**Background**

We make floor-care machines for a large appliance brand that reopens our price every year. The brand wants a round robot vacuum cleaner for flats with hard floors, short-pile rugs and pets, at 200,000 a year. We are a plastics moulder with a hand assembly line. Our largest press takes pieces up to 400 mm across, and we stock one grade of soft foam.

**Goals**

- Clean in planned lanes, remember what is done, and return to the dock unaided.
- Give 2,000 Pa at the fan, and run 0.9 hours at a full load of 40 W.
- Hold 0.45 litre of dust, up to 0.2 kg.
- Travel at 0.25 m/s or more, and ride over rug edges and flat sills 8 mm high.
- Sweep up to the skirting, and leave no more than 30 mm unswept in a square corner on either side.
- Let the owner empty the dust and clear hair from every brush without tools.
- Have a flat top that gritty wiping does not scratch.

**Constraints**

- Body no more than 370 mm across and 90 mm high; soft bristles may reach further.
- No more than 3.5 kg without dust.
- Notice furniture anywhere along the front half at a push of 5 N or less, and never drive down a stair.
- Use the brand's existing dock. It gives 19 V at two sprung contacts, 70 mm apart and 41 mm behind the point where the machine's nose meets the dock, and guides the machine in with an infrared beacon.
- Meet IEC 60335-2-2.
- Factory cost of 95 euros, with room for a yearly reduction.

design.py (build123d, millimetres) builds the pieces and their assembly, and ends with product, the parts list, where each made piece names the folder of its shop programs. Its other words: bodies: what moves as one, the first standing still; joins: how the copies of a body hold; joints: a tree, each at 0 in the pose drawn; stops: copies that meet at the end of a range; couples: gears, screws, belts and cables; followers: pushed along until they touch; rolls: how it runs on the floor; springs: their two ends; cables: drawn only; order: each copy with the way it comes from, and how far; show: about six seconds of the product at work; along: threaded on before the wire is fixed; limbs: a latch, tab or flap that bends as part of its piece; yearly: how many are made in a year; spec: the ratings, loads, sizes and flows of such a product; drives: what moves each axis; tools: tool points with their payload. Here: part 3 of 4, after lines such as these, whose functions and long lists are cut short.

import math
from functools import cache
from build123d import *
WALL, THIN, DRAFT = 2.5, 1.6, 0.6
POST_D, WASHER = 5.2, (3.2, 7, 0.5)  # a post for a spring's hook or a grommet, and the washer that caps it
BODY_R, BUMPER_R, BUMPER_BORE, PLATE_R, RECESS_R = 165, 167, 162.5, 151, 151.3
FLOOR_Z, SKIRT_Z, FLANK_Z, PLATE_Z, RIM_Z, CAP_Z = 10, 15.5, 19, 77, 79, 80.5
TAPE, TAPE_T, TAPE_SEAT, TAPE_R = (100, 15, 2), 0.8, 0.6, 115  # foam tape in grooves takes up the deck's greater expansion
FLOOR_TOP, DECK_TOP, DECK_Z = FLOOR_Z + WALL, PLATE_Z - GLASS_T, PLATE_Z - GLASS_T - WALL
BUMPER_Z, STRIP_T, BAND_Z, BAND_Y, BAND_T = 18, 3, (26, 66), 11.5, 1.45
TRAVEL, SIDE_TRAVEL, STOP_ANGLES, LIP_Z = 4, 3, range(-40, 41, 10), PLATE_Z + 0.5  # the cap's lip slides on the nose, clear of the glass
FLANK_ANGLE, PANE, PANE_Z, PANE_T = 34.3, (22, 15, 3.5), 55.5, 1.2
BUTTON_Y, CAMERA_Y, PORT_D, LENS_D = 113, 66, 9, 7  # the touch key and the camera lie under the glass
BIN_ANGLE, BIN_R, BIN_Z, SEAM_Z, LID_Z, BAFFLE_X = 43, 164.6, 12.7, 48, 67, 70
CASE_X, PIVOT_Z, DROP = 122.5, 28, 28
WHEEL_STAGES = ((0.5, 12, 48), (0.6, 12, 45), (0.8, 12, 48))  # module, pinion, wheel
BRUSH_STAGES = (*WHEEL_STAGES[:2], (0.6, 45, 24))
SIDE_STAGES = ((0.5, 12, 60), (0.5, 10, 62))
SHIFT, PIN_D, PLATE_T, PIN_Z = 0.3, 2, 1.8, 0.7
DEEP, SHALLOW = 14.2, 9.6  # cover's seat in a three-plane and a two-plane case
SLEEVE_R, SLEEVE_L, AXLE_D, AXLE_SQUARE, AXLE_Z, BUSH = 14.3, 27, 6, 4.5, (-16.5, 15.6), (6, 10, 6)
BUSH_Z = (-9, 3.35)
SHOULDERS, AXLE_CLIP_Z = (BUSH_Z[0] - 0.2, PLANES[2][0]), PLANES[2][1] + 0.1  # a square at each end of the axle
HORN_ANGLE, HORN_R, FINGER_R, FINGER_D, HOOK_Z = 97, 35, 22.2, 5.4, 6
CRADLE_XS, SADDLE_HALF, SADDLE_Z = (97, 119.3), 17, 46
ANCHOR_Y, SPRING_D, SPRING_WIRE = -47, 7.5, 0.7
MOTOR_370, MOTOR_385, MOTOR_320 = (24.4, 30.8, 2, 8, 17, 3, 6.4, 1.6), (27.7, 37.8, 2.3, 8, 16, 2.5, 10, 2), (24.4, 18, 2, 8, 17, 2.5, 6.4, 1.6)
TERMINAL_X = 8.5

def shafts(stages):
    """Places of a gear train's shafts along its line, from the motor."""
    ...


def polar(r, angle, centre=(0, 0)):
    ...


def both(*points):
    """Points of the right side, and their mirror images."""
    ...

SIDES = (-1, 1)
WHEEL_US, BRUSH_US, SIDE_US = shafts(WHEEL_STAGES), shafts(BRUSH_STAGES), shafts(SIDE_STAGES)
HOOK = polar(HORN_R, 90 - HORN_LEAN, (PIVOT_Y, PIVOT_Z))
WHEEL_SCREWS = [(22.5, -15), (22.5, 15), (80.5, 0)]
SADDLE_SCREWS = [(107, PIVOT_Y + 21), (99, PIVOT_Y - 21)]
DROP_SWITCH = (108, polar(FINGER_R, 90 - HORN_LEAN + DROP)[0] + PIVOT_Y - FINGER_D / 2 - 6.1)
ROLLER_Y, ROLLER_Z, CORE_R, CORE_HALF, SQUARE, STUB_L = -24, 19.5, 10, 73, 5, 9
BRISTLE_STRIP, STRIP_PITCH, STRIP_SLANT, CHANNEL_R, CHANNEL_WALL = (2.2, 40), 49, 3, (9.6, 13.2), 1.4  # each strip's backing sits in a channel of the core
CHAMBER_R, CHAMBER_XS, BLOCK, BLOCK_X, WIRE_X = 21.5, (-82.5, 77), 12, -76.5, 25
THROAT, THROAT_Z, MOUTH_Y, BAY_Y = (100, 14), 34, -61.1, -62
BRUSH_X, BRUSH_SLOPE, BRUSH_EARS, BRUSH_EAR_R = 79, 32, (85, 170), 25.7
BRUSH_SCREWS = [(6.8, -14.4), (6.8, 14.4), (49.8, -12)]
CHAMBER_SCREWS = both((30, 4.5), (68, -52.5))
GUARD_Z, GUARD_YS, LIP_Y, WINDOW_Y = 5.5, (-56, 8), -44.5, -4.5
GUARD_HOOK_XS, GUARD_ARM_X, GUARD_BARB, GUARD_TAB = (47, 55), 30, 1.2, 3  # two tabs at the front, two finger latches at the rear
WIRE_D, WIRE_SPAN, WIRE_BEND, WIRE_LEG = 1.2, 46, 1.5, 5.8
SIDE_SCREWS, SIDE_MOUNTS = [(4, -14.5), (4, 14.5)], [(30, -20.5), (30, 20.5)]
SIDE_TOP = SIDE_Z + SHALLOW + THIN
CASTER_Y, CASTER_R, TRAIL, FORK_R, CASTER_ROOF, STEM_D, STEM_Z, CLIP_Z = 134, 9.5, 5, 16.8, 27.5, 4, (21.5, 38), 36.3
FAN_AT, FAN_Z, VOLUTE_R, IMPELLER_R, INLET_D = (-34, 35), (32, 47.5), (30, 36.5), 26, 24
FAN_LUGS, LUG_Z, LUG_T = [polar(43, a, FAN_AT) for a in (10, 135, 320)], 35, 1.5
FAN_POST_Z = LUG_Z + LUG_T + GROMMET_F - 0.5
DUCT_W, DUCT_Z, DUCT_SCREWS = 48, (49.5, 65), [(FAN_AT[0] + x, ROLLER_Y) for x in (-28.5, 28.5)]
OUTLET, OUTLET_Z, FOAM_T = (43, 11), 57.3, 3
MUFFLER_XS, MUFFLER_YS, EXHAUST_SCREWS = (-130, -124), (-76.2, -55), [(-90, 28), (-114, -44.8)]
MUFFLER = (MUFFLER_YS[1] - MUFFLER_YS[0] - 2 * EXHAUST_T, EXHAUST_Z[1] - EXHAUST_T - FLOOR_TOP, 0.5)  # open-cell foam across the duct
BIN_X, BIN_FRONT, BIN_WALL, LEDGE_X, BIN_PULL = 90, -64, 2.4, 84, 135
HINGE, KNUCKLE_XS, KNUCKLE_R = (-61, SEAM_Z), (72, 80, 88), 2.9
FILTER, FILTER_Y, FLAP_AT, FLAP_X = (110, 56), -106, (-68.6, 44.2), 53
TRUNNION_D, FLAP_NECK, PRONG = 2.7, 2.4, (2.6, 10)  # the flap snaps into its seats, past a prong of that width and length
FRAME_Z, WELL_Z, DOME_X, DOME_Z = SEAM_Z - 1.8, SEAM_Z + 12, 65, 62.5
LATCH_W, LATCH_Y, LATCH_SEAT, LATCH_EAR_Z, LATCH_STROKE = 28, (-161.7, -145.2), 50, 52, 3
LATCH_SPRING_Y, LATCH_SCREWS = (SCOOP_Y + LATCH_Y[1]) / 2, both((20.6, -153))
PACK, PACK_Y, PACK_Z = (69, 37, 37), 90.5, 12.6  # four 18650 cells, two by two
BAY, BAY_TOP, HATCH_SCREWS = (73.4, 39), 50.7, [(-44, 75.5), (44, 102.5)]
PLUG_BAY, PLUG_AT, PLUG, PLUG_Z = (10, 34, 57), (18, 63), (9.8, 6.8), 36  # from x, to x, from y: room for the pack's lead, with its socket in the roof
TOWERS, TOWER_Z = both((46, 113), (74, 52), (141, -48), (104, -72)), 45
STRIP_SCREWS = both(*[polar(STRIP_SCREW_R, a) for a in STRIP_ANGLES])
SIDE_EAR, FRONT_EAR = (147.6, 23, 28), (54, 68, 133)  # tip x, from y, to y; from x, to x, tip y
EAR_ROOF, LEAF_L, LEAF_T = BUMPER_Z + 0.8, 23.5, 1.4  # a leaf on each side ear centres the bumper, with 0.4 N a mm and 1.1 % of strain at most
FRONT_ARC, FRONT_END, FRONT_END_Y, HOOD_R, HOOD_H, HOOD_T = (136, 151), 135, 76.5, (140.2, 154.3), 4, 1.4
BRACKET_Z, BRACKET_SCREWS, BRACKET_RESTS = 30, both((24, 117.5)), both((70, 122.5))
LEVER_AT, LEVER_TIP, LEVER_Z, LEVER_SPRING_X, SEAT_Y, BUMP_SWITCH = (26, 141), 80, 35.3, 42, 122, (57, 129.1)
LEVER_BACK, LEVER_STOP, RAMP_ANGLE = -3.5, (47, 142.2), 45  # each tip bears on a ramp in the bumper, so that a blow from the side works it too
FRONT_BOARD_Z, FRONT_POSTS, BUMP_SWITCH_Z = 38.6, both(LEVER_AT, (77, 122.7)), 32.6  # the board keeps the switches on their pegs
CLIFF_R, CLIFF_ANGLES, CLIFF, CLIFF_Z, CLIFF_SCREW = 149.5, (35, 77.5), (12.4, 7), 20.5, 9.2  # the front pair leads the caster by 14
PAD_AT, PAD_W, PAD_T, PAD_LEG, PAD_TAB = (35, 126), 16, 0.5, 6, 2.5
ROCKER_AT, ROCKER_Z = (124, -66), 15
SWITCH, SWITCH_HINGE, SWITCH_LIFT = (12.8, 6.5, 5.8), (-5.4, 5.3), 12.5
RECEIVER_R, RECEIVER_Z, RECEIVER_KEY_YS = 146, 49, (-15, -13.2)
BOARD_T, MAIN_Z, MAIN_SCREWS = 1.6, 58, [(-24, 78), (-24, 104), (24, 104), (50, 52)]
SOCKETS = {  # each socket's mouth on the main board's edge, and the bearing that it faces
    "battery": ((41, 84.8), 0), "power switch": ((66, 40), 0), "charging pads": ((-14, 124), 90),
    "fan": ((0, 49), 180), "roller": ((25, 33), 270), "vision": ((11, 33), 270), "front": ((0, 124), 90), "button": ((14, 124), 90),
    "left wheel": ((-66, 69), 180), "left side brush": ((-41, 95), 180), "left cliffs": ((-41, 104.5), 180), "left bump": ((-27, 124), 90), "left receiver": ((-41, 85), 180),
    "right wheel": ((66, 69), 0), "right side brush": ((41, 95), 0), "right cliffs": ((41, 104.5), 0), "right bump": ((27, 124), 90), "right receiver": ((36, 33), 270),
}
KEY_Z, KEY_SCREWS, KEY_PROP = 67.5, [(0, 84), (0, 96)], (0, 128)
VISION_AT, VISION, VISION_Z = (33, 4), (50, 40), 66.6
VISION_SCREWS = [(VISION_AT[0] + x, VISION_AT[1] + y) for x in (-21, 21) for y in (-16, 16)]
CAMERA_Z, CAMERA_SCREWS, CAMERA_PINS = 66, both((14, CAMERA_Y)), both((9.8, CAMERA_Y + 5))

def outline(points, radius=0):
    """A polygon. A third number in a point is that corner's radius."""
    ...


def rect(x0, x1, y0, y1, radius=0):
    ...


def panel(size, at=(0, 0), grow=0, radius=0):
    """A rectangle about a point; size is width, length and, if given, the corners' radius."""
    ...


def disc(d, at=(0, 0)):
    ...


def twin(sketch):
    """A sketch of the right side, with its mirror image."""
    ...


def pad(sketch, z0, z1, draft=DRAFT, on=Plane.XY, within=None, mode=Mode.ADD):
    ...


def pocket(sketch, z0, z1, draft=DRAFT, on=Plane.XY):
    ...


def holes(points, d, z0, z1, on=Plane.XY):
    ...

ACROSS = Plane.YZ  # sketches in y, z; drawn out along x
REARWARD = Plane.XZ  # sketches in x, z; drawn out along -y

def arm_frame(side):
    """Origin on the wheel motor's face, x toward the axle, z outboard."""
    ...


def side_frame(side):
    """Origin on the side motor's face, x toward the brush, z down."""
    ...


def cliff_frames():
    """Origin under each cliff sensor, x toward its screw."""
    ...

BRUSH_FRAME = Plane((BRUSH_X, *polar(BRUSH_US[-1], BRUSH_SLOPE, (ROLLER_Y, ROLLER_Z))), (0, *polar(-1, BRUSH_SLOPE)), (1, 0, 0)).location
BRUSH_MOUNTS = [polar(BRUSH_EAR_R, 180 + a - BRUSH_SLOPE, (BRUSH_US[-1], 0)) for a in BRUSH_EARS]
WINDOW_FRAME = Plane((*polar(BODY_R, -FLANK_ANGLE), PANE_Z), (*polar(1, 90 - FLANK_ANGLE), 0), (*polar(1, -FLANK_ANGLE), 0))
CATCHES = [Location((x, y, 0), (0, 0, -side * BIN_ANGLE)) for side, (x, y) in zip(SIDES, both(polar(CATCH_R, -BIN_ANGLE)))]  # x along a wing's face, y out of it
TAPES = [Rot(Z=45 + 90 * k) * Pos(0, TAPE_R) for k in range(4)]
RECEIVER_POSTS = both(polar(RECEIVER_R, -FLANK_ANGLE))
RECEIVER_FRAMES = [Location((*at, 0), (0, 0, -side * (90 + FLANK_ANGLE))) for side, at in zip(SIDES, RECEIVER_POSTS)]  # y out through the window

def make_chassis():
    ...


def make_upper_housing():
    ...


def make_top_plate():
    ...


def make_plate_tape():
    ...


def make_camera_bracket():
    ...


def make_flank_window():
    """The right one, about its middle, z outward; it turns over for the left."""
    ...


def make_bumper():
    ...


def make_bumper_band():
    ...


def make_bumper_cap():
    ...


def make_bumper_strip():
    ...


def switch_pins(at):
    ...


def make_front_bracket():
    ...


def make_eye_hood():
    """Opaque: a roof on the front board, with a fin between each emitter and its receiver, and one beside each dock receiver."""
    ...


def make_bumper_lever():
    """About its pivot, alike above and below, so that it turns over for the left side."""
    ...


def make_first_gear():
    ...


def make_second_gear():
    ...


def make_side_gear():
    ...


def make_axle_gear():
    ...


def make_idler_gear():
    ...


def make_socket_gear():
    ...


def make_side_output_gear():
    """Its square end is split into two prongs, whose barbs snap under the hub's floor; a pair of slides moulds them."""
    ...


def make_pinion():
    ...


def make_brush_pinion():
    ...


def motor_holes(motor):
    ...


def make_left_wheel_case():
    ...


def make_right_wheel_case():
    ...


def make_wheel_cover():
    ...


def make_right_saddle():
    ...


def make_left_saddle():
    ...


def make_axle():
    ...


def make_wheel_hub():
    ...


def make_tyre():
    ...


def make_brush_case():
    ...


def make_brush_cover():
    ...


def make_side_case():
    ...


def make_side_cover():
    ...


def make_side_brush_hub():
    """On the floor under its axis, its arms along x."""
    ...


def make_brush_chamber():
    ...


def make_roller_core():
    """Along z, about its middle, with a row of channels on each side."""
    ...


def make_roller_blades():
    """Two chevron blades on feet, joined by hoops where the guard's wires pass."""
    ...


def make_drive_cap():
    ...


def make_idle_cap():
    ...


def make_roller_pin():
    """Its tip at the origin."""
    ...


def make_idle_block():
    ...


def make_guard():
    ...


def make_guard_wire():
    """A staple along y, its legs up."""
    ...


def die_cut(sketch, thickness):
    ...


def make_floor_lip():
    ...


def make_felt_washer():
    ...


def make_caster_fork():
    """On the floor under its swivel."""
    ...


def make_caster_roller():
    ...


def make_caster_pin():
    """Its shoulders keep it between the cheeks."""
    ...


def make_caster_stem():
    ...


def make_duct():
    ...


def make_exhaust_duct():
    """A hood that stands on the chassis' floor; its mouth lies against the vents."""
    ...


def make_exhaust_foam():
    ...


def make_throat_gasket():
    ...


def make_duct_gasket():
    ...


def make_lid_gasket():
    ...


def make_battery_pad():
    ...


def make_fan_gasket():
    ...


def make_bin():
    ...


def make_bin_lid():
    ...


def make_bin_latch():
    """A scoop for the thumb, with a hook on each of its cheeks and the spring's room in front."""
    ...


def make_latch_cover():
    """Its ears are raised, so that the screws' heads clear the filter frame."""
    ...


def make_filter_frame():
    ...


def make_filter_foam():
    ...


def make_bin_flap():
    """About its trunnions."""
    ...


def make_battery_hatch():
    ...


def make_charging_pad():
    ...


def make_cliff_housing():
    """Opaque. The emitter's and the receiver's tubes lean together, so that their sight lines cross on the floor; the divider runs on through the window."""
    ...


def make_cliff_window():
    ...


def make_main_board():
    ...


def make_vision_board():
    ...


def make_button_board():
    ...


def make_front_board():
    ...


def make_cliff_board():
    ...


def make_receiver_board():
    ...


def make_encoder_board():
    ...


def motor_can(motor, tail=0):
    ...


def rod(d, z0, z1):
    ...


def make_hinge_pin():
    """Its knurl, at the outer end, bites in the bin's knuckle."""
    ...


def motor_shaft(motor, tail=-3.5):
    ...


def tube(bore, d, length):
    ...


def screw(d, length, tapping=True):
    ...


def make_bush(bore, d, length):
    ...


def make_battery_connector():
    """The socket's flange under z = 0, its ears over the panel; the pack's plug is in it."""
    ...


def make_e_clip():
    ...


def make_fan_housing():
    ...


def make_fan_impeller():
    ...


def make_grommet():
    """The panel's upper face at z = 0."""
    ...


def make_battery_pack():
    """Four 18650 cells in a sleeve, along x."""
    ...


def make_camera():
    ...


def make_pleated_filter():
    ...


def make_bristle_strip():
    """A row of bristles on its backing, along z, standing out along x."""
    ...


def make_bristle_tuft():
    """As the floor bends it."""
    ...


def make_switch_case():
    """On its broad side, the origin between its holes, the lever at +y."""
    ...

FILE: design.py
def make_switch_lever():
    mid = SWITCH[2] / 2
    with BuildPart() as lever:
        pad(Location(SWITCH_HINGE, SWITCH_LIFT) * (disc(1.2) + rect(0, 10.8, -0.15, 0.15)), mid - 1.6, mid + 1.6, 0)
        pad(disc(1.2, SWITCH_HINGE), 0.6, 2 * mid - 0.6, 0)
        pad(disc(1.6, (-1.5, mid)), -4, -6.07, 0, REARWARD)
    return lever.part


def make_rocker_housing():
    with BuildPart() as housing:
        pad(panel((15, 10.5, 1)), 0, 1.5, 0)
        pad(panel((13.2, 8.2)), 0, -10.5, 0)
        pad(twin(outline([(6.55, -0.8), (7.3, -2.4), (6.55, -6.8)])), -1.9, 1.9, 0, REARWARD)
        pocket(panel((11.2, 6.8)), 1.5, -4, 0)
        holes([(0, 0.75)], 1.3, -3.85, 3.85, REARWARD)
        for x in (0, 5):
            pad(panel((0.8, 2.8), (x, 0)), -10.5, -16.5, 0)
    return housing.part


def make_rocker():
    with BuildPart() as rocker:
        face = disc(10.9) & outline([(0, 1.05), (5.5, 2.1), (5.5, -2), (-5.5, -2), (-5.5, 2.1)])
        pad(Location((0, 0.75), 11) * face, -3.25, 3.25, 0, REARWARD)
        pad(disc(1.2, (0, 0.75)), -3.8, 3.8, 0, REARWARD)
    return rocker.part


# ======== Places
FLIP = Rot(X=180)
ARMS, SIDE_DRIVES = [arm_frame(side) for side in SIDES], [side_frame(side) for side in SIDES]
AXLES = [arm * Pos(WHEEL_US[3], 0) for arm in ARMS]
SIDE_PARK = 5 * 360 / SIDE_STAGES[1][2]
SIDE_OUTPUTS = [frame * Pos(SIDE_US[2], 0) * Rot(Z=-side * SIDE_PARK) for side, frame in zip(SIDES, SIDE_DRIVES)]
SIDE_HUBS = [place * Pos(Z=SIDE_TOP) * FLIP * Rot(Z=90) for place in SIDE_OUTPUTS]
ROLLER = BRUSH_FRAME * Pos(BRUSH_US[3], 0, -BRUSH_X)
ROLLER_ENDS = [ROLLER * Rot(Y=180), ROLLER]
IDLE_END = Plane((BLOCK_X, ROLLER_Y, ROLLER_Z), (0, 1, 0), (-1, 0, 0)).location
ENCODERS = [arm * Pos(Z=-MOTOR_370[1] - 0.05) * FLIP * Rot(Z=90 - 90 * side) for side, arm in zip(SIDES, ARMS)]
RECEIVERS = [frame * Pos(Z=RECEIVER_Z) for frame in RECEIVER_FRAMES]
CLIFF_BOARDS = [frame * Pos(Z=CLIFF_Z + BOARD_T) * FLIP for frame in cliff_frames()]
ROCKER = Pos(*ROCKER_AT, ROCKER_Z) * FLIP
SPRING_YS = (ANCHOR_Y + 3.6, HOOK[0] - 3.2)
ALONG_Y = Rot(X=-90)
WINDOWS = [Pos(Z=2 * PANE_Z) * Rot(Y=180) * WINDOW_FRAME.location, WINDOW_FRAME.location]


def turned_over(at, z, thick):
    """A piece on the right, and the same piece turned over on the left."""
    return [Pos(-at[0], at[1], z + thick) * Rot(Y=180), Pos(*at, z)]


def from_above(points, z):
    return [Pos(x, y, z) for x, y in points]


def from_below(points, z):
    return [Pos(x, y, z) * FLIP for x, y in points]


def on_each(frames, places):
    return [frame * place for frame in frames for place in places]


DROP_SWITCHES, BUMP_SWITCHES = turned_over(DROP_SWITCH, SADDLE_Z, SWITCH[2]), turned_over(BUMP_SWITCH, BUMP_SWITCH_Z, SWITCH[2])

if __name__ == "__main__":

    def copies(piece, places):
        return [place * piece for place in places]

    S17, S22, S22_LONG, S26, S26_LONG, S29 = screw(1.7, 10), screw(2.2, 6.5), screw(2.2, 8), screw(2.6, 8), screw(2.6, 18), screw(2.9, 9.5)
    S22_HOOD, M25, M25_LONG, M3 = screw(2.2, 13), screw(2.5, 4, False), screw(2.5, 5, False), screw(3, 4, False)
    HOOKS = on_each(ARMS[:1], [Pos(*polar(HORN_R, HORN_ANGLE))]) + on_each(ARMS[1:], [Pos(*polar(HORN_R, -HORN_ANGLE))])
    ANCHORS = both((CASE_X + HOOK_Z, ANCHOR_Y))
    assembly = Compound(children=[
        Location() * make_chassis(),  # Chassis-1
        Location() * make_upper_housing(),  # Upper housing-1
        Location() * make_top_plate(),  # Top plate-1
        *copies(make_plate_tape(), on_each(TAPES, [Pos(Z=DECK_TOP - TAPE_SEAT)])),  # Plate tape
        Pos(0, CAMERA_Y, CAMERA_Z) * make_camera(),  # Camera-1
        Location() * make_camera_bracket(),  # Camera bracket-1
        *copies(make_flank_window(), WINDOWS),  # Flank window
        Pos(Z=KEY_Z - BOARD_T) * make_button_board(),  # Button board-1
        Pos(0, BUTTON_Y, KEY_Z) * tube(6.8, 8, DECK_TOP - KEY_Z),  # Touch spring-1
        Pos(Z=VISION_Z - BOARD_T) * make_vision_board(),  # Vision board-1
        *copies(S22, from_below([*KEY_SCREWS, KEY_PROP], KEY_Z - BOARD_T) + from_below(VISION_SCREWS, VISION_Z - BOARD_T) + from_below(CAMERA_SCREWS, CAMERA_Z - 2)),  # Deck screw
        *copies(S29, from_below(TOWERS, TOWER_Z - WALL)),  # Housing screw
        Location() * make_bumper(),  # Bumper-1
        Location() * make_bumper_band(),  # Bumper band-1
        Location() * make_bumper_cap(),  # Bumper cap-1
        Location() * make_bumper_strip(),  # Bumper strip-1
        *copies(S22_LONG, from_below(STRIP_SCREWS, BUMPER_Z - STRIP_T)),  # Strip screw
        Location() * make_front_bracket(),  # Front bracket-1
        *copies(S26, from_above(BRACKET_SCREWS, BRACKET_Z + 2)),  # Bracket screw
        *copies(make_bumper_lever(), turned_over(LEVER_AT, LEVER_Z, 0)),  # Bumper lever
        *copies(tube(4.1, 4.9, LEVER_AT[1] + LEVER_BACK - SEAT_Y), [place * ALONG_Y for place in from_above(both((LEVER_SPRING_X, SEAT_Y)), LEVER_Z)]),  # Bumper spring
        *copies(make_switch_case(), DROP_SWITCHES + BUMP_SWITCHES),  # Microswitch
        *copies(make_switch_lever(), DROP_SWITCHES + BUMP_SWITCHES),  # Microswitch lever
        *copies(S17, from_above(both(switch_pins(DROP_SWITCH)[1]), SADDLE_Z + SWITCH[2])),  # Switch screw
        Pos(Z=FRONT_BOARD_Z) * make_front_board(),  # Front board-1
        Location() * make_eye_hood(),  # Eye hood-1
        *copies(S22_HOOD, from_above(FRONT_POSTS, FRONT_BOARD_Z + BOARD_T + HOOD_H + HOOD_T)),  # Front board screw
        *copies(make_cliff_window(), cliff_frames()),  # Cliff window
        *copies(make_cliff_housing(), cliff_frames()),  # Cliff housing
        *copies(make_cliff_board(), CLIFF_BOARDS),  # Cliff board
        *copies(S22, on_each(cliff_frames(), [Pos(CLIFF_SCREW, 0, CLIFF_Z + BOARD_T)])),  # Cliff screw
        *copies(make_receiver_board(), RECEIVERS),  # Receiver board
        Pos(Z=MAIN_Z) * make_main_board(),  # Main board-1
        *copies(S22, from_above(MAIN_SCREWS, MAIN_Z + BOARD_T)),  # Board screw
        *copies(S26, from_above(RECEIVER_POSTS, RECEIVER_Z + BOARD_T)),  # Receiver screw
        ARMS[0] * make_left_wheel_case(),  # Left wheel case-1
        ARMS[1] * make_right_wheel_case(),  # Right wheel case-1
        *copies(make_wheel_cover(), ARMS),  # Wheel cover
        *copies(S22, on_each(ARMS, from_above(WHEEL_SCREWS, DEEP + THIN))),  # Wheel cover screw
        *copies(motor_can(MOTOR_370, True), ARMS),  # Wheel motor
        *copies(motor_shaft(MOTOR_370, -MOTOR_370[1] - 5), ARMS),  # Wheel motor shaft

        *copies(make_encoder_board(), ENCODERS),  # Encoder board
        *copies(tube(2.04, 6, 2), on_each(ENCODERS, [Pos(Z=2.4)])),  # Encoder magnet
        *copies(M3, on_each(ARMS, from_above(motor_holes(MOTOR_370), PLATE_T))),  # Wheel motor screw
        *copies(M25, on_each(SIDE_DRIVES, from_above(motor_holes(MOTOR_320), PLATE_T)) + on_each([BRUSH_FRAME], from_above(motor_holes(MOTOR_385), PLATE_T))),  # Motor screw
        *copies(make_pinion(), ARMS + SIDE_DRIVES),  # Pinion
        *copies(make_first_gear(), on_each([*ARMS, BRUSH_FRAME], [Pos(WHEEL_US[1], 0)])),  # First gear
        *copies(make_second_gear(), on_each(ARMS, [Pos(WHEEL_US[2], 0)])),  # Second gear
        *copies(make_axle_gear(), AXLES),  # Axle gear
        *copies(rod(PIN_D, 0, 16), on_each(ARMS, [Pos(u, 0, PIN_Z) for u in WHEEL_US[1:3]])),  # Long gear pin
        *copies(make_bush(*BUSH), on_each(AXLES, [Pos(Z=z) for z in BUSH_Z])),  # Axle bush
        *copies(make_axle(), AXLES),  # Axle
        *copies(make_e_clip(), on_each(AXLES, [Pos(Z=AXLE_CLIP_Z + 0.02)])),  # Axle clip
        *copies(make_wheel_hub(), AXLES),  # Wheel hub
        *copies(make_tyre(), AXLES),  # Tyre
        *copies(tube(*WASHER), on_each(AXLES, [Pos(Z=AXLE_Z[0] - 0.7)]) + on_each(HOOKS, [Pos(Z=HOOK_Z + 1.5)]) + from_above(ANCHORS, HOOK[1] + 1.2) + from_above(FAN_LUGS, FAN_POST_Z)),  # Washer
        *copies(M25_LONG, on_each(AXLES, [Pos(Z=AXLE_Z[0] - 0.7) * FLIP])),  # Wheel screw
        *copies(S26, on_each(HOOKS, [Pos(Z=HOOK_Z + 2)])),  # Horn screw
        *copies(S26, from_above(ANCHORS, HOOK[1] + 1.7)),  # Anchor screw
        *copies(tube(SPRING_D - 2 * SPRING_WIRE, SPRING_D, SPRING_YS[1] - SPRING_YS[0]), [Pos(x, SPRING_YS[0], HOOK[1]) * ALONG_Y for x, _ in ANCHORS]),  # Suspension spring
        Location() * make_left_saddle(),  # Left saddle-1
        Location() * make_right_saddle(),  # Right saddle-1
        *copies(S29, from_above(both(*SADDLE_SCREWS), PIVOT_Z + WALL)),  # Saddle screw
        Location() * make_brush_chamber(),  # Brush chamber-1
        *copies(S26, from_above(CHAMBER_SCREWS, ROLLER_Z + 2)),  # Chamber screw
        BRUSH_FRAME * make_brush_case(),  # Brush case-1
        *copies(S26, on_each([BRUSH_FRAME], from_above(BRUSH_MOUNTS, PLATE_T))),  # Brush case screw
        BRUSH_FRAME * make_brush_cover(),  # Brush cover-1
        *copies(S22, on_each([BRUSH_FRAME], from_above(BRUSH_SCREWS, SHALLOW + THIN))),  # Brush cover screw
        BRUSH_FRAME * motor_can(MOTOR_385),  # Brush motor-1
        BRUSH_FRAME * motor_shaft(MOTOR_385),  # Brush motor shaft-1
        BRUSH_FRAME * make_brush_pinion(),  # Brush pinion-1
        BRUSH_FRAME * Pos(BRUSH_US[2], 0) * make_idler_gear(),  # Idler gear-1
        BRUSH_FRAME * Pos(BRUSH_US[3], 0) * make_socket_gear(),  # Socket gear-1
        *copies(rod(PIN_D, 0, 12), on_each(SIDE_DRIVES, [Pos(SIDE_US[1], 0, PIN_Z)]) + on_each([BRUSH_FRAME], [Pos(u, 0, PIN_Z) for u in BRUSH_US[1:3]])),  # Short gear pin
        ROLLER * make_roller_core(),  # Roller core-1
        ROLLER * make_roller_blades(),  # Roller blades-1
        *copies(make_bristle_strip(), [ROLLER * Rot(Z=row) * Rot(X=STRIP_SLANT) * Pos(Z=STRIP_PITCH * k) for row in (0, 180) for k in (-1, 0, 1)]),  # Bristle strip
        ROLLER_ENDS[0] * make_idle_cap(),  # Idle cap-1
        ROLLER_ENDS[1] * make_drive_cap(),  # Drive cap-1
        *copies(make_felt_washer(), on_each(ROLLER_ENDS, [Pos(Z=CORE_HALF + 2)])),  # Felt washer
        ROLLER_ENDS[0] * Pos(Z=CORE_HALF - 3.5) * make_roller_pin(),  # Roller pin-1
        IDLE_END * make_bush(3.03, 6, 6),  # Roller bush-1
        IDLE_END * make_idle_block(),  # Idle block-1
        Location() * make_guard(),  # Guard-1
        *copies(make_guard_wire(), from_above(both((WIRE_X, ROLLER_Y)), GUARD_Z - WIRE_BEND)),  # Guard wire
        REARWARD.offset(-LIP_Y - 1.5).location * make_floor_lip(),  # Floor lip-1
        *copies(make_side_case(), SIDE_DRIVES),  # Side case
        *copies(make_side_cover(), SIDE_DRIVES),  # Side cover
        *copies(S22, on_each(SIDE_DRIVES, from_above(SIDE_SCREWS, SHALLOW + THIN))),  # Side cover screw
        *copies(S26_LONG, on_each(SIDE_DRIVES, from_below(SIDE_MOUNTS, 0))),  # Side case screw
        *copies(motor_can(MOTOR_320), SIDE_DRIVES),  # Side motor
        *copies(motor_shaft(MOTOR_320), SIDE_DRIVES),  # Side motor shaft
        *copies(make_side_gear(), on_each(SIDE_DRIVES, [Pos(SIDE_US[1], 0)])),  # Side gear
        *copies(make_side_output_gear(), SIDE_OUTPUTS),  # Side output gear
        *copies(make_side_brush_hub(), SIDE_HUBS),  # Side brush hub
        *copies(make_bristle_tuft(), on_each(SIDE_HUBS, [Rot(), Rot(Z=180)])),  # Bristle tuft
        Pos(0, CASTER_Y) * make_caster_fork(),  # Caster fork-1
        Pos(0, CASTER_Y - TRAIL, CASTER_R) * Rot(Y=90) * make_caster_roller(),  # Caster roller-1
        Pos(0, CASTER_Y - TRAIL, CASTER_R) * Rot(Y=90) * make_caster_pin(),  # Caster pin-1
        Pos(0, CASTER_Y) * make_caster_stem(),  # Caster stem-1
        Pos(0, CASTER_Y, CLIP_Z + 0.02) * make_e_clip(),  # Caster clip-1
        Pos(*FAN_AT) * make_fan_housing(),  # Fan-1
        Pos(*FAN_AT) * make_fan_impeller(),  # Fan impeller-1
        *copies(make_grommet(), from_above(FAN_LUGS, LUG_Z + LUG_T)),  # Fan grommet
        *copies(S26, from_above(FAN_LUGS, FAN_POST_Z + WASHER[2])),  # Fan screw
        Pos(*FAN_AT, FAN_Z[1]) * make_fan_gasket(),  # Fan gasket-1
        Location() * make_duct(),  # Duct-1
        Location() * make_exhaust_duct(),  # Exhaust duct-1
        ACROSS.offset((sum(MUFFLER_XS) - FOAM_T) / 2).location * Pos(sum(MUFFLER_YS) / 2, FLOOR_TOP + MUFFLER[1] / 2) * make_exhaust_foam(),  # Exhaust foam-1
        *copies(S26, from_above(DUCT_SCREWS, DUCT_Z[0] + 2) + from_above(EXHAUST_SCREWS, ROLLER_Z + 2)),  # Duct screw
        REARWARD.offset(-MOUTH_Y).location * Pos(FAN_AT[0], OUTLET_Z) * make_duct_gasket(),  # Duct gasket-1
        REARWARD.offset(-MOUTH_Y).location * Pos(0, THROAT_Z - 0.2) * make_throat_gasket(),  # Throat gasket-1
        Location() * make_bin(),  # Bin-1
        Location() * make_bin_lid(),  # Bin lid-1
        Pos(Z=SEAM_Z) * make_lid_gasket(),  # Lid gasket-1
        *copies(make_hinge_pin(), [Pos(side * KNUCKLE_XS[1], *HINGE) * Rot(Y=side * 90) for side in SIDES]),  # Hinge pin
        Pos(0, *FLAP_AT) * make_bin_flap(),  # Bin flap-1
        Location() * make_filter_frame(),  # Filter frame-1
        Pos(0, FILTER_Y, SEAM_Z) * die_cut(panel((*FILTER, 2), grow=-0.1), 0.4),  # Filter mesh-1
        Pos(0, FILTER_Y, SEAM_Z + 0.4) * make_filter_foam(),  # Filter foam-1
        Pos(0, FILTER_Y, SEAM_Z + 0.4 + FOAM_T) * make_pleated_filter(),  # Pleated filter-1
        Location() * make_bin_latch(),  # Bin latch-1
        Pos(0, LATCH_SPRING_Y, LATCH_SEAT) * tube(3.8, 4.8, LID_Z - 4.2 - LATCH_SEAT),  # Latch spring-1
        Location() * make_latch_cover(),  # Latch cover-1
        *copies(S22, from_below(LATCH_SCREWS, LATCH_EAR_Z - 1.8)),  # Latch screw
        Pos(0, PACK_Y, PACK_Z) * make_battery_pack(),  # Battery-1
        Pos(*PLUG_AT, PLUG_Z) * make_battery_connector(),  # Battery connector-1
        Pos(0, PACK_Y, BAY_TOP - 1.5) * make_battery_pad(),  # Battery pad-1
        Location() * make_battery_hatch(),  # Battery hatch-1
        *copies(S26, from_below(HATCH_SCREWS, PACK_Z)),  # Hatch screw
        *copies(make_charging_pad(), from_above(both(PAD_AT), FLOOR_Z - PAD_T)),  # Charging pad
        ROCKER * make_rocker_housing(),  # Power switch-1
        ROCKER * make_rocker(),  # Power switch rocker-1
    ])


# ======== The product
WHITE, BLACK, DARK, SMOKE, GEAR = "#f2f2f2 plastic", "#1c1c1e plastic", "#050506 plastic", "#45455f plastic", "#ece8dc plastic"
POM, STEEL = "acetal (POM)", "free-cutting steel 11SMnPb30"
MADE = {
    ("ABS", BLACK): ["Chassis", "Bumper strip", "Front bracket", "Left wheel case", "Right wheel case", "Wheel cover", "Left saddle", "Right saddle", "Brush chamber",
                     "Side case", "Duct", "Exhaust duct", "Battery hatch", "Latch cover", "Cliff housing", "Eye hood"],  # carbon black, which stops infrared
    ("ABS", WHITE): ["Upper housing"],
    ("ABS", "#6c7078 plastic"): ["Guard", "Roller core", "Drive cap", "Idle cap", "Filter frame", "Bin flap"],
    ("PC-ABS", WHITE): ["Bumper cap"],
    ("PC-ABS", "#232325 plastic"): ["Bumper"],
    ("ABS", DARK): ["Bumper band"],  # the grade that passes infrared
    ("PC", "clear"): ["Cliff window"],
    ("PC", "#2e2e30 plastic"): ["Flank window", "Camera bracket"],
    ("PC", SMOKE): ["Bin", "Bin lid"],
    (POM, GEAR): ["First gear", "Axle gear", "Side gear", "Socket gear", "Bumper lever", "Idle block"],
    (POM, BLACK): ["Caster fork", "Bin latch", "Side cover"],
    ("PA6", GEAR): ["Second gear", "Idler gear", "Side output gear", "Caster roller"],
    ("PA6", BLACK): ["Wheel hub", "Side brush hub", "Brush case", "Brush cover"],
    ("TPU", "#2a2a2c rubber"): ["Tyre", "Roller blades"],
    ("rubber EPDM", "black rubber"): ["Floor lip"],
    ("foam", "#303032 foam"): ["Throat gasket", "Duct gasket", "Fan gasket", "Lid gasket", "Filter foam", "Exhaust foam", "Battery pad", "Plate tape"],
    ("felt", "grey felt"): ["Felt washer"],
    ("brass C360", "brass"): ["Pinion", "Brush pinion"],
    ("brass C260", "nickel"): ["Charging pad"],
    (STEEL, "steel"): ["Axle"],
    ("cold-heading steel C10C", "zinc steel"): ["Caster stem"],
    ("stainless steel 304", "stainless steel"): ["Guard wire", "Roller pin", "Caster pin"],
    ("spring steel", "steel"): ["Suspension spring", "Bumper spring", "Latch spring"],
    ("FR4", "green"): ["Main board", "Vision board", "Button board", "Front board", "Cliff board", "Receiver board", "Encoder board"],
}
STANDARD = {
    "TAPPING 1.7x10": ["Switch screw"],
    "TAPPING 2.2x6.5": ["Deck screw", "Board screw", "Cliff screw", "Wheel cover screw", "Brush cover screw", "Side cover screw", "Latch screw"],
    "TAPPING 2.2x8": ["Strip screw"],
    "TAPPING 2.2x13": ["Front board screw"],
    "TAPPING 2.6x8": ["Bracket screw", "Receiver screw", "Horn screw", "Anchor screw", "Chamber screw", "Brush case screw", "Fan screw", "Duct screw", "Hatch screw"],
    "TAPPING 2.6x18": ["Side case screw"],
    "TAPPING 2.9x9.5": ["Housing screw", "Saddle screw"],
    "ISO7045 M2.5x4": ["Motor screw"],  # the machine screws have a locking patch
    "ISO7045 M2.5x5": ["Wheel screw"],
    "ISO7045 M3x4": ["Wheel motor screw"],
    "ISO7089 M3": ["Washer"],
    "ISO2338 2x12": ["Short gear pin"],
    "ISO2338 2x16": ["Long gear pin"],
    "DIN6799 3.2": ["Caster clip", "Axle clip"],
}


def bought(name, material, finish, grams, **more):
    return {"bought": name, "material": material, "finish": finish, "grams": grams, **more}


def motor_pieces(piece, name, motor, grams, shaft):
    threads = [{"male": False, "d": motor[5], "pitch": {2.5: 0.45, 3: 0.5}[motor[5]], "from": [x, y, 0], "to": [x, y, -3]} for x, y in motor_holes(motor)]
    return {piece: bought(name, "steel", "zinc steel", grams, threads=threads), f"{piece} shaft": bought(name, "steel", "steel", shaft)}


FAN, MICRO = "brushless suction fan motor with impeller, scroll and driver, 14.4 V 20 W, 18000 rpm, 2000 Pa", "lever microswitch 12.8 x 6.5 with solder pins, 3 A, 0.8 N"
MAINS = "rectangular rocker switch 15 x 10.5, cut-out 13.5 x 8.5, 1-pole, 6 A"
PIECES = {
    **{name: {"folder": name.lower().replace(" ", "_"), "material": material, "finish": finish} for (material, finish), names in MADE.items() for name in names},
    **{name: {"bought": size} for size, names in STANDARD.items() for name in names},
    **motor_pieces("Wheel motor", "brushed DC motor 370 with rear shaft, 12 V 6 W, 6000 rpm, 3 mNm, stall 22 mNm 1.3 A", MOTOR_370, 54, 1),
    **motor_pieces("Brush motor", "brushed DC motor 385, 12 V 10 W, 9500 rpm, 8 mNm, stall 50 mNm 4.3 A", MOTOR_385, 75, 0.4),
    **motor_pieces("Side motor", "brushed DC motor 320, 12 V 1 W, 6000 rpm, 1 mNm, stall 6 mNm 0.4 A", MOTOR_320, 29, 0.3),
    "Fan": bought(FAN, "PBT", BLACK, 125),
    "Fan impeller": bought(FAN, "PBT", "grey plastic", 25),
    "Fan grommet": bought("rubber grommet for an 8 mm hole, 8 x 5, 1.5 mm panel", "rubber", "black rubber", 0.5, flexible=True),
    "Battery": bought("lithium-ion battery pack 4S 18650, 14.4 V 2600 mAh, with protection board and thermistor", "PVC", "#2456c8 plastic", 213),
    "Battery connector": bought("latching panel socket with its plug, 3-pole, 3 mm pitch, 5 A", "pa66", "black plastic", 2),
    "Camera": bought("camera module 8.5 x 8.5, VGA, wide angle, 3.3 V 0.1 W, on a flat cable", "PC", DARK, 1),
    "Top plate": bought("toughened glass 300 x 3, cut to shape, painted white on its back but for a clear spot of 8 over the camera", "glass", "#f6f6f6 paint", 530),
    "Microswitch": bought(MICRO, "pbt", "black plastic", 0.5),
    "Microswitch lever": bought(MICRO, "stainless steel 301", "stainless steel", 0.1),
    "Touch spring": bought("touch-key spring 8 across, 7 high, surface mount", "spring steel", "nickel", 0.3, flexible=True),
    "Power switch": bought(MAINS, "pa66", "black plastic", 1.4),
    "Power switch rocker": bought(MAINS, "pa66", "red plastic", 0.5),
    "Hinge pin": bought("stainless steel pin 2 x 16, knurled at one end, free of oil", "stainless steel 304", "stainless steel", 0.4),
    "Encoder magnet": bought("ring magnet 6 x 2 x 2, magnetised across, neodymium", "neodymium magnet", "nickel", 0.38),
    "Axle bush": bought("sintered bronze bush 6 x 10 x 6", "sintered bronze SINT-A50, oil-soaked", "bronze, brass-coloured", 1.99),
    "Roller bush": bought("sintered bronze bush 3 x 6 x 6", "sintered bronze SINT-A50, oil-soaked", "bronze, brass-coloured", 0.85),
    "Bristle strip": bought("nylon strip brush 40 x 10.9, on a 2.2 backing", "nylon bristle", "#3a3a3c plastic", 0.6),
    "Bristle tuft": bought("nylon bristle tuft 2.6 x 68", "nylon bristle", "#19191b plastic", 0.4),
    "Filter mesh": bought("polyester filter mesh 110 x 56", "PET", "white plastic", 1),
    "Pleated filter": bought("pleated air filter E10, 110 x 56 x 8.4", "paper", "white paper", 12),
}
PIECES["Charging pad"]["set"] = True
PIECES["Axle"]["threads"] = [{"male": False, "d": 2.5, "pitch": 0.45, "from": [0, 0, AXLE_Z[0]], "to": [0, 0, AXLE_Z[0] + 5]}]

UP, DOWN, X_AXIS, Y_AXIS = [0, 0, 1], [0, 0, -1], [1, 0, 0], [0, 1, 0]


def some(piece, first, last=None):
    return [f"{piece}-{k}" for k in range(first, (last or first) + 1)]


def share(piece, count, k):
    """The copies of module k, where each module has that many."""
    return some(piece, (k - 1) * count + 1, k * count)


def spot(frame, *point):
    return [round(v, 3) for v in (frame * Pos(*point)).position]


def way(frame, *direction):
    return [round(b - a, 4) for a, b in zip((frame * Pos()).position, (frame * Pos(*direction)).position)]


def put(names, towards=None, travel=30, **more):
    names = [names] if isinstance(names, str) else names
    return {"put": names, **({"from": towards, "travel": travel} if towards else {}), **more}


BODIES, JOINS, JOINTS, COUPLES, STOPS, FOLLOWERS, SPRINGS, DRIVES, GROUPS = {"chassis": ["Chassis-1"]}, [], [], [], [], [], [], [], []


def joint(name, kind, on, members, at, axis, **more):
    BODIES[name] = members
    JOINTS.append({"name": name, "type": kind, "on": on, "moves": name, "at": at, "axis": axis, **more})


def gear_train(on, frame, stages, shafts_):
    """shafts_: from the motor to the output, each as its joint's name and its copies, the gear first."""
    for u, (name, members) in zip(shafts(stages), shafts_):
        joint(name, "hinge", on, members, spot(frame, u, 0, 0), X_AXIS if abs(way(frame, 0, 0, 1)[0]) else UP)
    for (_, small, large), (fast, pinions), (slow, wheels) in zip(stages, shafts_, shafts_[1:]):
        COUPLES.append({"follows": fast, "drive": slow, "ratio": round(-large / small, 5), "between": [pinions[0], wheels[0]]})


def switch_joint(name, on, k, frame, pressed_by):
    joint(name, "hinge", on, some("Microswitch lever", k), spot(frame, *SWITCH_HINGE, SWITCH[2] / 2), way(frame, 0, 0, -1), range=[0, 10.5])
    FOLLOWERS.append({"joint": name, "between": [f"Microswitch lever-{k}", pressed_by], "toward": -1})


joint("bumper", "slide", "chassis", ["Bumper-1", "Bumper band-1", "Bumper cap-1", "Bumper strip-1", *some("Strip screw", 1, 8)], [0, BUMPER_R, BUMPER_Z], [0, -1, 0], range=[0, TRAVEL])
STOPS += [{"joint": "bumper", "at": at, "between": ["Bumper strip-1", "Chassis-1"]} for at in (0, TRAVEL)]
STOPS.append({"joint": "bumper", "at": TRAVEL, "between": ["Bumper cap-1", "Upper housing-1"]})
for k, side, hand in ((1, -1, "left"), (2, 1, "right")):
    arm, out, inward = ARMS[k - 1], [side, 0, 0], [-side, 0, 0]
    case, saddle = f"{hand.title()} wheel case-1", f"{hand.title()} saddle-1"
    pins, bushes, motor_screws, cover_screws = share("Long gear pin", 2, k), share("Axle bush", 2, k), share("Wheel motor screw", 2, k), share("Wheel cover screw", 3, k)
    # suspension arm and wheel drive
    joint(f"{hand} arm", "hinge", "chassis", [case, f"Wheel cover-{k}", f"Wheel motor-{k}", f"Encoder board-{k}", f"Horn screw-{k}", f"Washer-{k + 2}", *pins, *bushes, *motor_screws, *cover_screws],
          spot(arm, 0, 0, 0), X_AXIS, range=[0, DROP], lifted=True)
    STOPS += [{"joint": f"{hand} arm", "at": at, "between": [case, saddle]} for at in (0, DROP)]
    SPRINGS.append({"copy": f"Suspension spring-{k}", "from": ["chassis", [side * (CASE_X + HOOK_Z), SPRING_YS[0], HOOK[1]]], "to": [f"{hand} arm", [side * (CASE_X + HOOK_Z), SPRING_YS[1], HOOK[1]]]})
    gear_train(f"{hand} arm", arm, WHEEL_STAGES, [(f"{hand} wheel rotor", [f"Pinion-{k}", f"Wheel motor shaft-{k}", f"Encoder magnet-{k}"]), (f"{hand} first gear", [f"First gear-{k}"]), (f"{hand} second gear", [f"Second gear-{k}"]),
                                                   (f"{hand} wheel", [f"Axle gear-{k}", f"Axle-{k}", f"Axle clip-{k}", f"Wheel hub-{k}", f"Tyre-{k}", f"Washer-{k}", f"Wheel screw-{k}"])])
    DRIVES.append({"joint": f"{hand} wheel", "by": [f"Wheel motor-{k}", f"Wheel motor shaft-{k}"], "rated": 0.13, "peak": 0.56, "speed": 480})
    switch_joint(f"{hand} drop switch", "chassis", k, DROP_SWITCHES[k - 1], case)
    JOINS += [[f"Pinion-{k}", f"Wheel motor shaft-{k}", "press"], [f"Encoder magnet-{k}", f"Wheel motor shaft-{k}", "glue"], [f"Encoder board-{k}", f"Wheel motor-{k}", "solder"], [f"Axle clip-{k}", f"Axle-{k}", "snap"],
              [f"Tyre-{k}", f"Wheel hub-{k}", "overmould"], *[[piece, case, "press"] for piece in pins + bushes]]
    GROUPS += [{"group": f"{hand} wheel motor", "steps": [put([f"Wheel motor-{k}", f"Wheel motor shaft-{k}"]), put(f"Encoder board-{k}", inward), put(f"Encoder magnet-{k}", inward)]},
               {"group": f"{hand} wheel", "steps": [put(f"Wheel hub-{k}"), put(f"Tyre-{k}", in_place="poured")]},
               {"group": f"{hand} wheel module", "steps": [
                   put(case), put(bushes[0], inward), put(bushes[1], out), put(pins, out), put(f"@{hand} wheel motor", inward, 50), put(motor_screws, out), put(f"Pinion-{k}", out), put(f"First gear-{k}", out), put(f"Second gear-{k}", out),
                   put(f"Axle-{k}", out, 40), put(f"Axle gear-{k}", out), put(f"Axle clip-{k}", path=[way(arm, -8, 0, 0), way(arm, 0, 0, 30)]),
                   put(f"Wheel cover-{k}", out), put(cover_screws, out), put(f"@{hand} wheel", inward, 70), put(f"Washer-{k}", inward), put(f"Wheel screw-{k}", inward),
                   put(f"Washer-{k + 2}", out), put(f"Horn screw-{k}", out)]}]
    # side brush
    tufts = share("Bristle tuft", 2, k)
    gear_train("chassis", SIDE_DRIVES[k - 1], SIDE_STAGES, [(f"{hand} side rotor", [f"Pinion-{k + 2}", f"Side motor shaft-{k}"]), (f"{hand} side gear", [f"Side gear-{k}"]),
                                                            (f"{hand} side brush", [f"Side output gear-{k}", f"Side brush hub-{k}", *tufts])])
    DRIVES.append({"joint": f"{hand} side brush", "by": [f"Side motor-{k}", f"Side motor shaft-{k}"], "rated": 0.025, "peak": 0.12, "speed": 960})
    JOINS += [[f"Pinion-{k + 2}", f"Side motor shaft-{k}", "press"], [f"Short gear pin-{k}", f"Side case-{k}", "press"], [f"Side brush hub-{k}", f"Side output gear-{k}", "snap"], *[[tuft, f"Side brush hub-{k}", "glue"] for tuft in tufts]]
    GROUPS += [{"group": f"{hand} side drive", "steps": [put(f"Side case-{k}"), put(f"Short gear pin-{k}", DOWN), put([f"Side motor-{k}", f"Side motor shaft-{k}"], UP), put(share("Motor screw", 2, k), DOWN),
                                                         put(f"Pinion-{k + 2}", DOWN), put(f"Side gear-{k}", DOWN), put(f"Side output gear-{k}", DOWN), put(f"Side cover-{k}", DOWN), put(share("Side cover screw", 2, k), DOWN)]},
               {"group": f"{hand} side brush", "steps": [put(f"Side brush hub-{k}"), *[put(tuft, way(SIDE_HUBS[k - 1], end, 0, 0)) for tuft, end in zip(tufts, (1, -1))]]}]
    # bumper lever
    joint(f"{hand} bumper lever", "hinge", "chassis", [f"Bumper lever-{k}"], [side * LEVER_AT[0], LEVER_AT[1], LEVER_Z], [0, 0, -side], range=[0, 4.4])
    FOLLOWERS.append({"joint": f"{hand} bumper lever", "between": [f"Bumper lever-{k}", "Bumper-1"], "toward": -1})
    SPRINGS.append({"copy": f"Bumper spring-{k}", "from": ["chassis", [side * LEVER_SPRING_X, SEAT_Y, LEVER_Z]], "to": [f"{hand} bumper lever", [side * LEVER_SPRING_X, LEVER_AT[1] + LEVER_BACK, LEVER_Z]]})
    switch_joint(f"{hand} bump switch", "chassis", k + 2, BUMP_SWITCHES[k - 1], f"Bumper lever-{k}")
    JOINS += [[f"Flank window-{k}", "Upper housing-1", "glue"], [f"Charging pad-{k}", "Chassis-1", "stake"], [f"Guard wire-{k}", "Guard-1", "glue"], [f"Hinge pin-{k}", "Bin-1", "press"]]

BRISTLES = some("Bristle strip", 1, 6)
gear_train("chassis", BRUSH_FRAME, BRUSH_STAGES, [("roller rotor", ["Brush pinion-1", "Brush motor shaft-1"]), ("roller first gear", ["First gear-3"]), ("roller idler", ["Idler gear-1"]),
                                                  ("roller", ["Socket gear-1", "Roller core-1", "Roller blades-1", "Drive cap-1", "Idle cap-1", "Roller pin-1", *some("Felt washer", 1, 2), *BRISTLES])])
joint("fan", "hinge", "chassis", ["Fan impeller-1"], [*FAN_AT, FAN_Z[0]], DOWN)
DRIVES += [{"joint": "roller", "by": ["Brush motor-1", "Brush motor shaft-1"], "rated": 0.045, "peak": 0.13, "speed": 6300},
           {"joint": "fan", "by": ["Fan-1", "Fan impeller-1"], "rated": 0.008, "peak": 0.01, "speed": 108000}]
joint("caster swivel", "hinge", "chassis", ["Caster fork-1", "Caster stem-1", "Caster clip-1", "Caster pin-1"], [0, CASTER_Y, CASTER_ROOF], UP)
joint("caster roller", "hinge", "caster swivel", ["Caster roller-1"], [0, CASTER_Y - TRAIL, CASTER_R], X_AXIS)
joint("power switch", "hinge", "chassis", ["Power switch rocker-1"], spot(ROCKER, 0, 0, 0.75), way(ROCKER, 0, 1, 0), range=[0, 22], holds_by=["Power switch rocker-1", "Power switch-1"])
UNCAUGHT = {"left lid catch": 6, "right lid catch": 6}
LIMBS = [{"name": f"{hand} bumper leaf", "of": "Bumper strip-1", "at": [side * (SIDE_EAR[0] + LEAF_T / 2), SIDE_EAR[1], BUMPER_Z], "axis": [0, 0, side], "range": [0, 7],
          "box": [[min(side * x for x in (140, 153)), SIDE_EAR[1] - LEAF_L - 1, BUMPER_Z - STRIP_T - 1], [max(side * x for x in (140, 153)), SIDE_EAR[1], BUMPER_Z + 1]]} for side, hand in zip(SIDES, ("left", "right"))]
LIMBS += [{"name": f"{hand} flap prong", "of": "Bin-1", "at": [side * (FLAP_X + 1.1), FLAP_AT[0] - 0.6, FLAP_AT[1] - PRONG[1]], "axis": X_AXIS, "range": [0, 1.6],
           "box": [[side * (FLAP_X + 1.1) - 2, FLAP_AT[0] - PRONG[0] - 1, FLAP_AT[1] - PRONG[1]], [side * (FLAP_X + 1.1) + 2, FLAP_AT[0], FRAME_Z + 1]]} for side, hand in zip(SIDES, ("left", "right"))]
for (name, turn), catch in zip(UNCAUGHT.items(), CATCHES):
    x, y, root = spot(catch, 0, -2.5, LID_Z - 2.3)
    LIMBS.append({"name": name, "of": "Bin lid-1", "box": [[x - 4.2, y - 4.2, SEAM_Z], [x + 4.2, y + 4.2, root]], "at": [x, y, root], "axis": way(catch, -1, 0, 0), "range": [0, turn]})
joint("bin", "slide", "chassis", ["Bin-1", "Filter frame-1", "Filter mesh-1", "Filter foam-1", "Pleated filter-1", *some("Hinge pin", 1, 2)], [0, BIN_FRONT, BIN_Z], [0, -1, 0], range=[0, BIN_PULL], comes_out=True, after={"bin latch": LATCH_STROKE})
joint("bin lid", "hinge", "bin", ["Bin lid-1", "Lid gasket-1", "Latch cover-1", *some("Latch screw", 1, 2)], [0, *HINGE], [-1, 0, 0], range=[0, 100], holds_by=["Bin lid-1", "Bin-1"], after={"bin": BIN_PULL, **UNCAUGHT})
joint("bin latch", "slide", "bin lid", ["Bin latch-1"], [0, LATCH_SPRING_Y, LID_Z], DOWN, range=[0, LATCH_STROKE])
joint("bin flap", "hinge", "bin", ["Bin flap-1"], [0, *FLAP_AT], [-1, 0, 0], range=[0, 70], holds_by="load")
SPRINGS.append({"copy": "Latch spring-1", "from": ["bin lid", [0, LATCH_SPRING_Y, LATCH_SEAT]], "to": ["bin latch", [0, LATCH_SPRING_Y, LID_Z - 4.2]]})
STOPS += [{"joint": "bin latch", "at": 0, "between": ["Bin latch-1", "Bin lid-1"]}, {"joint": "bin latch", "at": LATCH_STROKE, "between": ["Bin latch-1", "Latch cover-1"]}]
JOINS += [
    *[[tape, piece, "glue"] for tape in some("Plate tape", 1, 4) for piece in ("Top plate-1", "Upper housing-1")],
    ["Camera-1", "Camera bracket-1", "glue"], ["Touch spring-1", "Button board-1", "solder"],
    ["Bumper cap-1", "Bumper-1", "weld"], ["Bumper band-1", "Bumper-1", "glue"], ["Power switch-1", "Chassis-1", "snap"], ["Battery pad-1", "Chassis-1", "glue"], ["Battery connector-1", "Chassis-1", "snap"],
    # gear pins and bushes are light press fits in plastic; what keeps them for good is a cover or a shoulder at each end
    ["Brush pinion-1", "Brush motor shaft-1", "press"], *[[pin, "Brush case-1", "press"] for pin in some("Short gear pin", 3, 4)],
    ["Roller blades-1", "Roller core-1", "overmould"], *[[strip, "Roller core-1", "glue"] for strip in BRISTLES], ["Drive cap-1", "Roller core-1", "weld"], ["Idle cap-1", "Roller core-1", "weld"],
    ["Felt washer-1", "Idle cap-1", "glue"], ["Felt washer-2", "Drive cap-1", "glue"],
    ["Roller pin-1", "Idle cap-1", "press"], ["Roller bush-1", "Idle block-1", "press"], ["Guard-1", "Chassis-1", "snap"], ["Floor lip-1", "Guard-1", "glue"],
    ["Caster stem-1", "Caster fork-1", "press"], ["Caster pin-1", "Caster fork-1", "snap"], ["Caster clip-1", "Caster stem-1", "snap"],
    ["Exhaust foam-1", "Exhaust duct-1", "glue"], ["Fan gasket-1", "Fan-1", "glue"], ["Duct gasket-1", "Duct-1", "glue"], ["Throat gasket-1", "Brush chamber-1", "glue"], ["Lid gasket-1", "Bin lid-1", "glue"], ["Filter frame-1", "Bin-1", "rests"], ["Pleated filter-1", "Filter frame-1", "press"],
]

LEFT, RIGHT, FRONT, REAR = [-1, 0, 0], X_AXIS, Y_AXIS, [0, -1, 0]
SWITCH_PAIRS = [[f"Microswitch-{k}", f"Microswitch lever-{k}"] for k in range(1, 5)]
ORDER = [
    *GROUPS,
    {"group": "brush motor", "steps": [put(["Brush motor-1", "Brush motor shaft-1"]), put("Brush pinion-1", RIGHT)]},
    {"group": "brush drive", "steps": [put("Brush case-1"), put(some("Short gear pin", 3, 4), RIGHT), put("@brush motor", LEFT), put(some("Motor screw", 5, 6), RIGHT), put("First gear-3", RIGHT), put("Socket gear-1", RIGHT),
                                       put("Idler gear-1", RIGHT), put("Brush cover-1", RIGHT), put(some("Brush cover screw", 1, 3), RIGHT)]},
    {"group": "brush unit", "steps": [put("Brush chamber-1"), put("@brush drive", RIGHT, 60), put(some("Brush case screw", 1, 2), RIGHT)]},
    {"group": "idle block", "steps": [put("Idle block-1"), put("Roller bush-1", RIGHT)]},
    {"group": "roller", "steps": [put("Roller core-1"), put("Roller blades-1", in_place="poured"), put(BRISTLES[:3], way(ROLLER, 1, 0, 0)), put(BRISTLES[3:], way(ROLLER, -1, 0, 0)), put("Drive cap-1", RIGHT), put("Idle cap-1", LEFT),
                                  put("Felt washer-1", LEFT), put("Felt washer-2", RIGHT), put("@idle block", LEFT), put("Roller pin-1", LEFT)]},
    {"group": "guard", "steps": [put("Guard-1"), put("Floor lip-1", UP), put(some("Guard wire", 1, 2), DOWN)]},
    {"group": "caster roller", "steps": [put("Caster roller-1"), put("Caster pin-1", RIGHT, 35)]},
    {"group": "caster", "steps": [put("Caster fork-1"), put("Caster stem-1", UP), put("@caster roller", DOWN)]},
    {"group": "exhaust", "steps": [put("Exhaust duct-1"), put("Exhaust foam-1", DOWN, 40)]},
    {"group": "fan", "steps": [put(["Fan-1", "Fan impeller-1"]), put(some("Fan grommet", 1, 3), UP), put("Fan gasket-1", UP)]},
    {"group": "front module", "steps": [put("Front bracket-1"), put(SWITCH_PAIRS[2], UP), put(SWITCH_PAIRS[3], UP), put(some("Bumper lever", 1, 2), UP), put(some("Bumper spring", 1, 2), UP)]},
    {"group": "button board", "steps": [put("Button board-1"), put("Touch spring-1", UP)]},
    {"group": "camera", "steps": [put("Camera bracket-1"), put("Camera-1", UP)]},
    {"group": "lid", "steps": [put("Upper housing-1"), put("Flank window-1", LEFT), put("Flank window-2", RIGHT), put(some("Plate tape", 1, 4), UP), put("Top plate-1", UP),
                               put("@button board", DOWN), put("@camera", DOWN), put("Vision board-1", DOWN), put(some("Deck screw", 1, 9), DOWN)]},
    {"group": "bumper", "steps": [put("Bumper-1"), put("Bumper band-1", UP, 50), put("Bumper cap-1", UP)]},
    {"group": "bin lid", "steps": [put("Bin lid-1"), put("Bin latch-1", DOWN), put("Latch spring-1", DOWN), put("Latch cover-1", DOWN), put(some("Latch screw", 1, 2), DOWN), put("Lid gasket-1", DOWN)]},
    {"group": "bin", "steps": [put("Bin-1"), put("Bin flap-1", path=[[0, (FLAP_NECK - TRUNNION_D) / 2, 0], [0, 0, 30]]), put("Filter frame-1", UP), put("Filter mesh-1", UP), put("Filter foam-1", UP), put("Pleated filter-1", UP), put("@bin lid", UP),
                               put("Hinge pin-1", LEFT), put("Hinge pin-2", RIGHT)]},
    put("Chassis-1"), put(some("Charging pad", 1, 2), DOWN), put(["Power switch-1", "Power switch rocker-1"], DOWN), put("Battery pad-1", DOWN, 50), put("Battery connector-1", DOWN, 50),
    put(some("Cliff window", 1, 6), UP), put(some("Cliff housing", 1, 6), UP), put(some("Cliff board", 1, 6), UP), put(some("Cliff screw", 1, 6), UP), put("@caster", DOWN, 40), put("Caster clip-1", LEFT, 12),
    put("@left wheel module", UP, 80), put("@right wheel module", UP, 80), put("Left saddle-1", path=[[12, 0, 0], [0, 0, 50]]), put("Right saddle-1", path=[[-12, 0, 0], [0, 0, 50]]), put(some("Saddle screw", 1, 4), UP),

    put(SWITCH_PAIRS[0], UP), put(SWITCH_PAIRS[1], UP), put(some("Switch screw", 1, 2), UP), put(some("Suspension spring", 1, 2), UP), put(some("Washer", 5, 6), UP), put(some("Anchor screw", 1, 2), UP),
    put("@brush unit", UP, 70), put(some("Chamber screw", 1, 4), UP), put("Throat gasket-1", REAR), put("@fan", UP, 60), put(some("Washer", 7, 9), UP), put(some("Fan screw", 1, 3), UP), put("Duct-1", UP), put("@exhaust", UP, 60), put(some("Duct screw", 1, 4), UP), put("Duct gasket-1", REAR),
    put("@left side drive", UP, 60), put("@right side drive", UP, 60), put(some("Side case screw", 1, 4), UP), put("@front module", UP, 40), put(some("Bracket screw", 1, 2), UP),
    put("Front board-1", UP), put("Eye hood-1", UP), put(some("Front board screw", 1, 4), UP), put(["Main board-1", *some("Receiver board", 1, 2)], UP), put(some("Board screw", 1, 4) + some("Receiver screw", 1, 2), UP),
    put("@bin", REAR, BIN_PULL), put("@lid", UP, 70), put(some("Housing screw", 1, 8), DOWN, 45), put("@bumper", FRONT, 180), put("Bumper strip-1", DOWN), put(some("Strip screw", 1, 8), DOWN),
    put("@roller", path=[[-5.8, 0, 0], [0, 0, -45]]), put("@guard", turn={"at": [0, GUARD_YS[1], FLOOR_Z], "axis": X_AXIS, "angle": 6}, path=[[0, -GUARD_TAB - 0.1, 0], [0, 0, -30]]),
    put("@left side brush", DOWN), put("@right side brush", DOWN),
    put("Battery-1", DOWN, 50), put("Battery hatch-1", DOWN), put(some("Hatch screw", 1, 2), DOWN),
]

# Rails: VM, 14.4 V and 5 A, from the pack through the fuse and the power switch; 5 V and 1 A from a step-down converter, for the vision board and the buzzer;
#   3.3 V and 0.4 A from a regulator, for the controller, the gyro and the infrared sensors. The converter is fed from VM or the dock, whichever is higher.
#   The dock's 19 V goes from the pads through a CN3704 charger (16.8 V, 0.6 A), which needs no controller and wakes a flat pack.
# Wheel motors (0.77 A limit): a DRV8870 bridge each; their leads also carry the encoder, and the drop switch shares their plug.
# Roller motor (cut off at 2 A) and side motors (at 0.25 A): a low-side switch and a shunt each. Fan (1.4 A): VM, with pulse and speed lines to its own driver.
# Bump switches, cliff sensors, flank receivers, button, and the front board with its obstacle, wall and dock sensors: inputs of the controller, a lead each.
#   The rear cliff sensors are plugged into the flank receivers' boards and share their leads.
# Camera: a flat cable to the vision board, which talks serially to the controller.
# The power switch cuts VM, and with it every drive. There are no brakes.
CABLES = []
SOCKET_Z = MAIN_Z + BOARD_T + 2.2


def cable(d, finish, bodies, spots):
    """A cable that runs smoothly through its points."""
    legs = [(b - a).normalized() for a, b in zip(spots, spots[1:])]
    ways = [(a + b).normalized() for a, b in zip(legs[:1] + legs, legs + legs[-1:])]
    CABLES.append({"d": d, "finish": finish, "through": [[body, [round(v, 2) for v in at], [round(v, 3) for v in to]] for body, at, to in zip(bodies, spots, ways)]})


def from_socket(name, aside):
    mouth, facing = SOCKETS[name]
    return [(*polar(out, facing, polar(aside, facing + 90, mouth)), SOCKET_Z) for out in (-0.8, 2.5)]


def lead(socket, d, finish, *points, ends=(), aside=0):
    """Two strands side by side from a socket of the main board: the feed with its signals, and the return.
    A point is on the chassis, or is (body, point); ends: the two terminals, if the lead doesn't end in a plug."""
    bodies, spots = zip(*[(p[0], Vector(p[1])) if isinstance(p[0], str) else ("chassis", Vector(p)) for p in (*from_socket(socket, aside), *points)])
    across, strands = Vector(polar(1, SOCKETS[socket][1] + 90)), ([], [])
    for before, at, after in zip(spots[:1] + spots, spots, spots[1:] + spots[-1:]):
        along = (after - before).normalized()
        across = (across - along * across.dot(along)).normalized()
        for strand, side in zip(strands, SIDES):
            strand.append(at + across * (side * 0.52 * d))
    for strand, end in zip(strands, sorted(map(Vector, ends), key=across.dot)):
        strand.append(end)
    for strand, colour in zip(strands, (finish, WIRE)):
        cable(d, colour, (*bodies, "chassis"), strand)


def terminals(frame, motor):
    return [spot(frame, side * TERMINAL_X, 0, -motor[1] - 2.6) for side in SIDES]


def switch_ends(frame):
    return [spot(frame, x, -4.8, SWITCH[2] / 2) for x in (-5.08, 0)]


RED, GREY, YELLOW, WIRE = "#b3261e plastic", "#d8d8d8 plastic", "#d9b310 plastic", "black rubber"
lead("battery", 1.6, RED, (49, 84.5, 61.3), (54, 81, 56), (51, 73.5, 52.5), (42, 65.5, 52.5), (29, 63.2, 54), (20, 63, 51), (*PLUG_AT, PLUG_Z + 8.5))
for aside, colour in ((-0.85, RED), (0.85, WIRE)):  # the pack's own lead, long enough to draw the pack out before it is unplugged
    loop = [(*PLUG_AT, PLUG_Z - 14.5), (19.5, 63, 16.5), (25, 62, 14.5), (30.5, 61, 20), (31, 61.5, 28), (30, 66, 32.5), (29, PACK_Y - PACK[1] / 2, 32)]
    cable(1.6, colour, ["chassis"] * len(loop), [Vector(p) + Vector(1, -1, 0) * aside for p in loop])
lead("power switch", 1.6, RED, (80, 41, 63), (93, 34, 63), (96.5, 15, 56), (96.5, -25, 48), (101, -50, 46), (116, -61, 45), (ROCKER_AT[0] + 2.5, ROCKER_AT[1], 38), ends=[spot(ROCKER, x, 0, -16) for x in (0, 5)])
lead("fan", 1.4, RED, (-7, 51, 57.5), (-3, 57.5, 50), (3.5, 59, 41), (2, 56, 30), (-8, 49, 26.5), (*polar(17, 25, FAN_AT), 26.5))
lead("roller", 1.4, RED, (24, 24, 58), (24, 21, 51), spot(BRUSH_FRAME, 0, 0, -MOTOR_385[1] - 11), ends=terminals(BRUSH_FRAME, MOTOR_385))
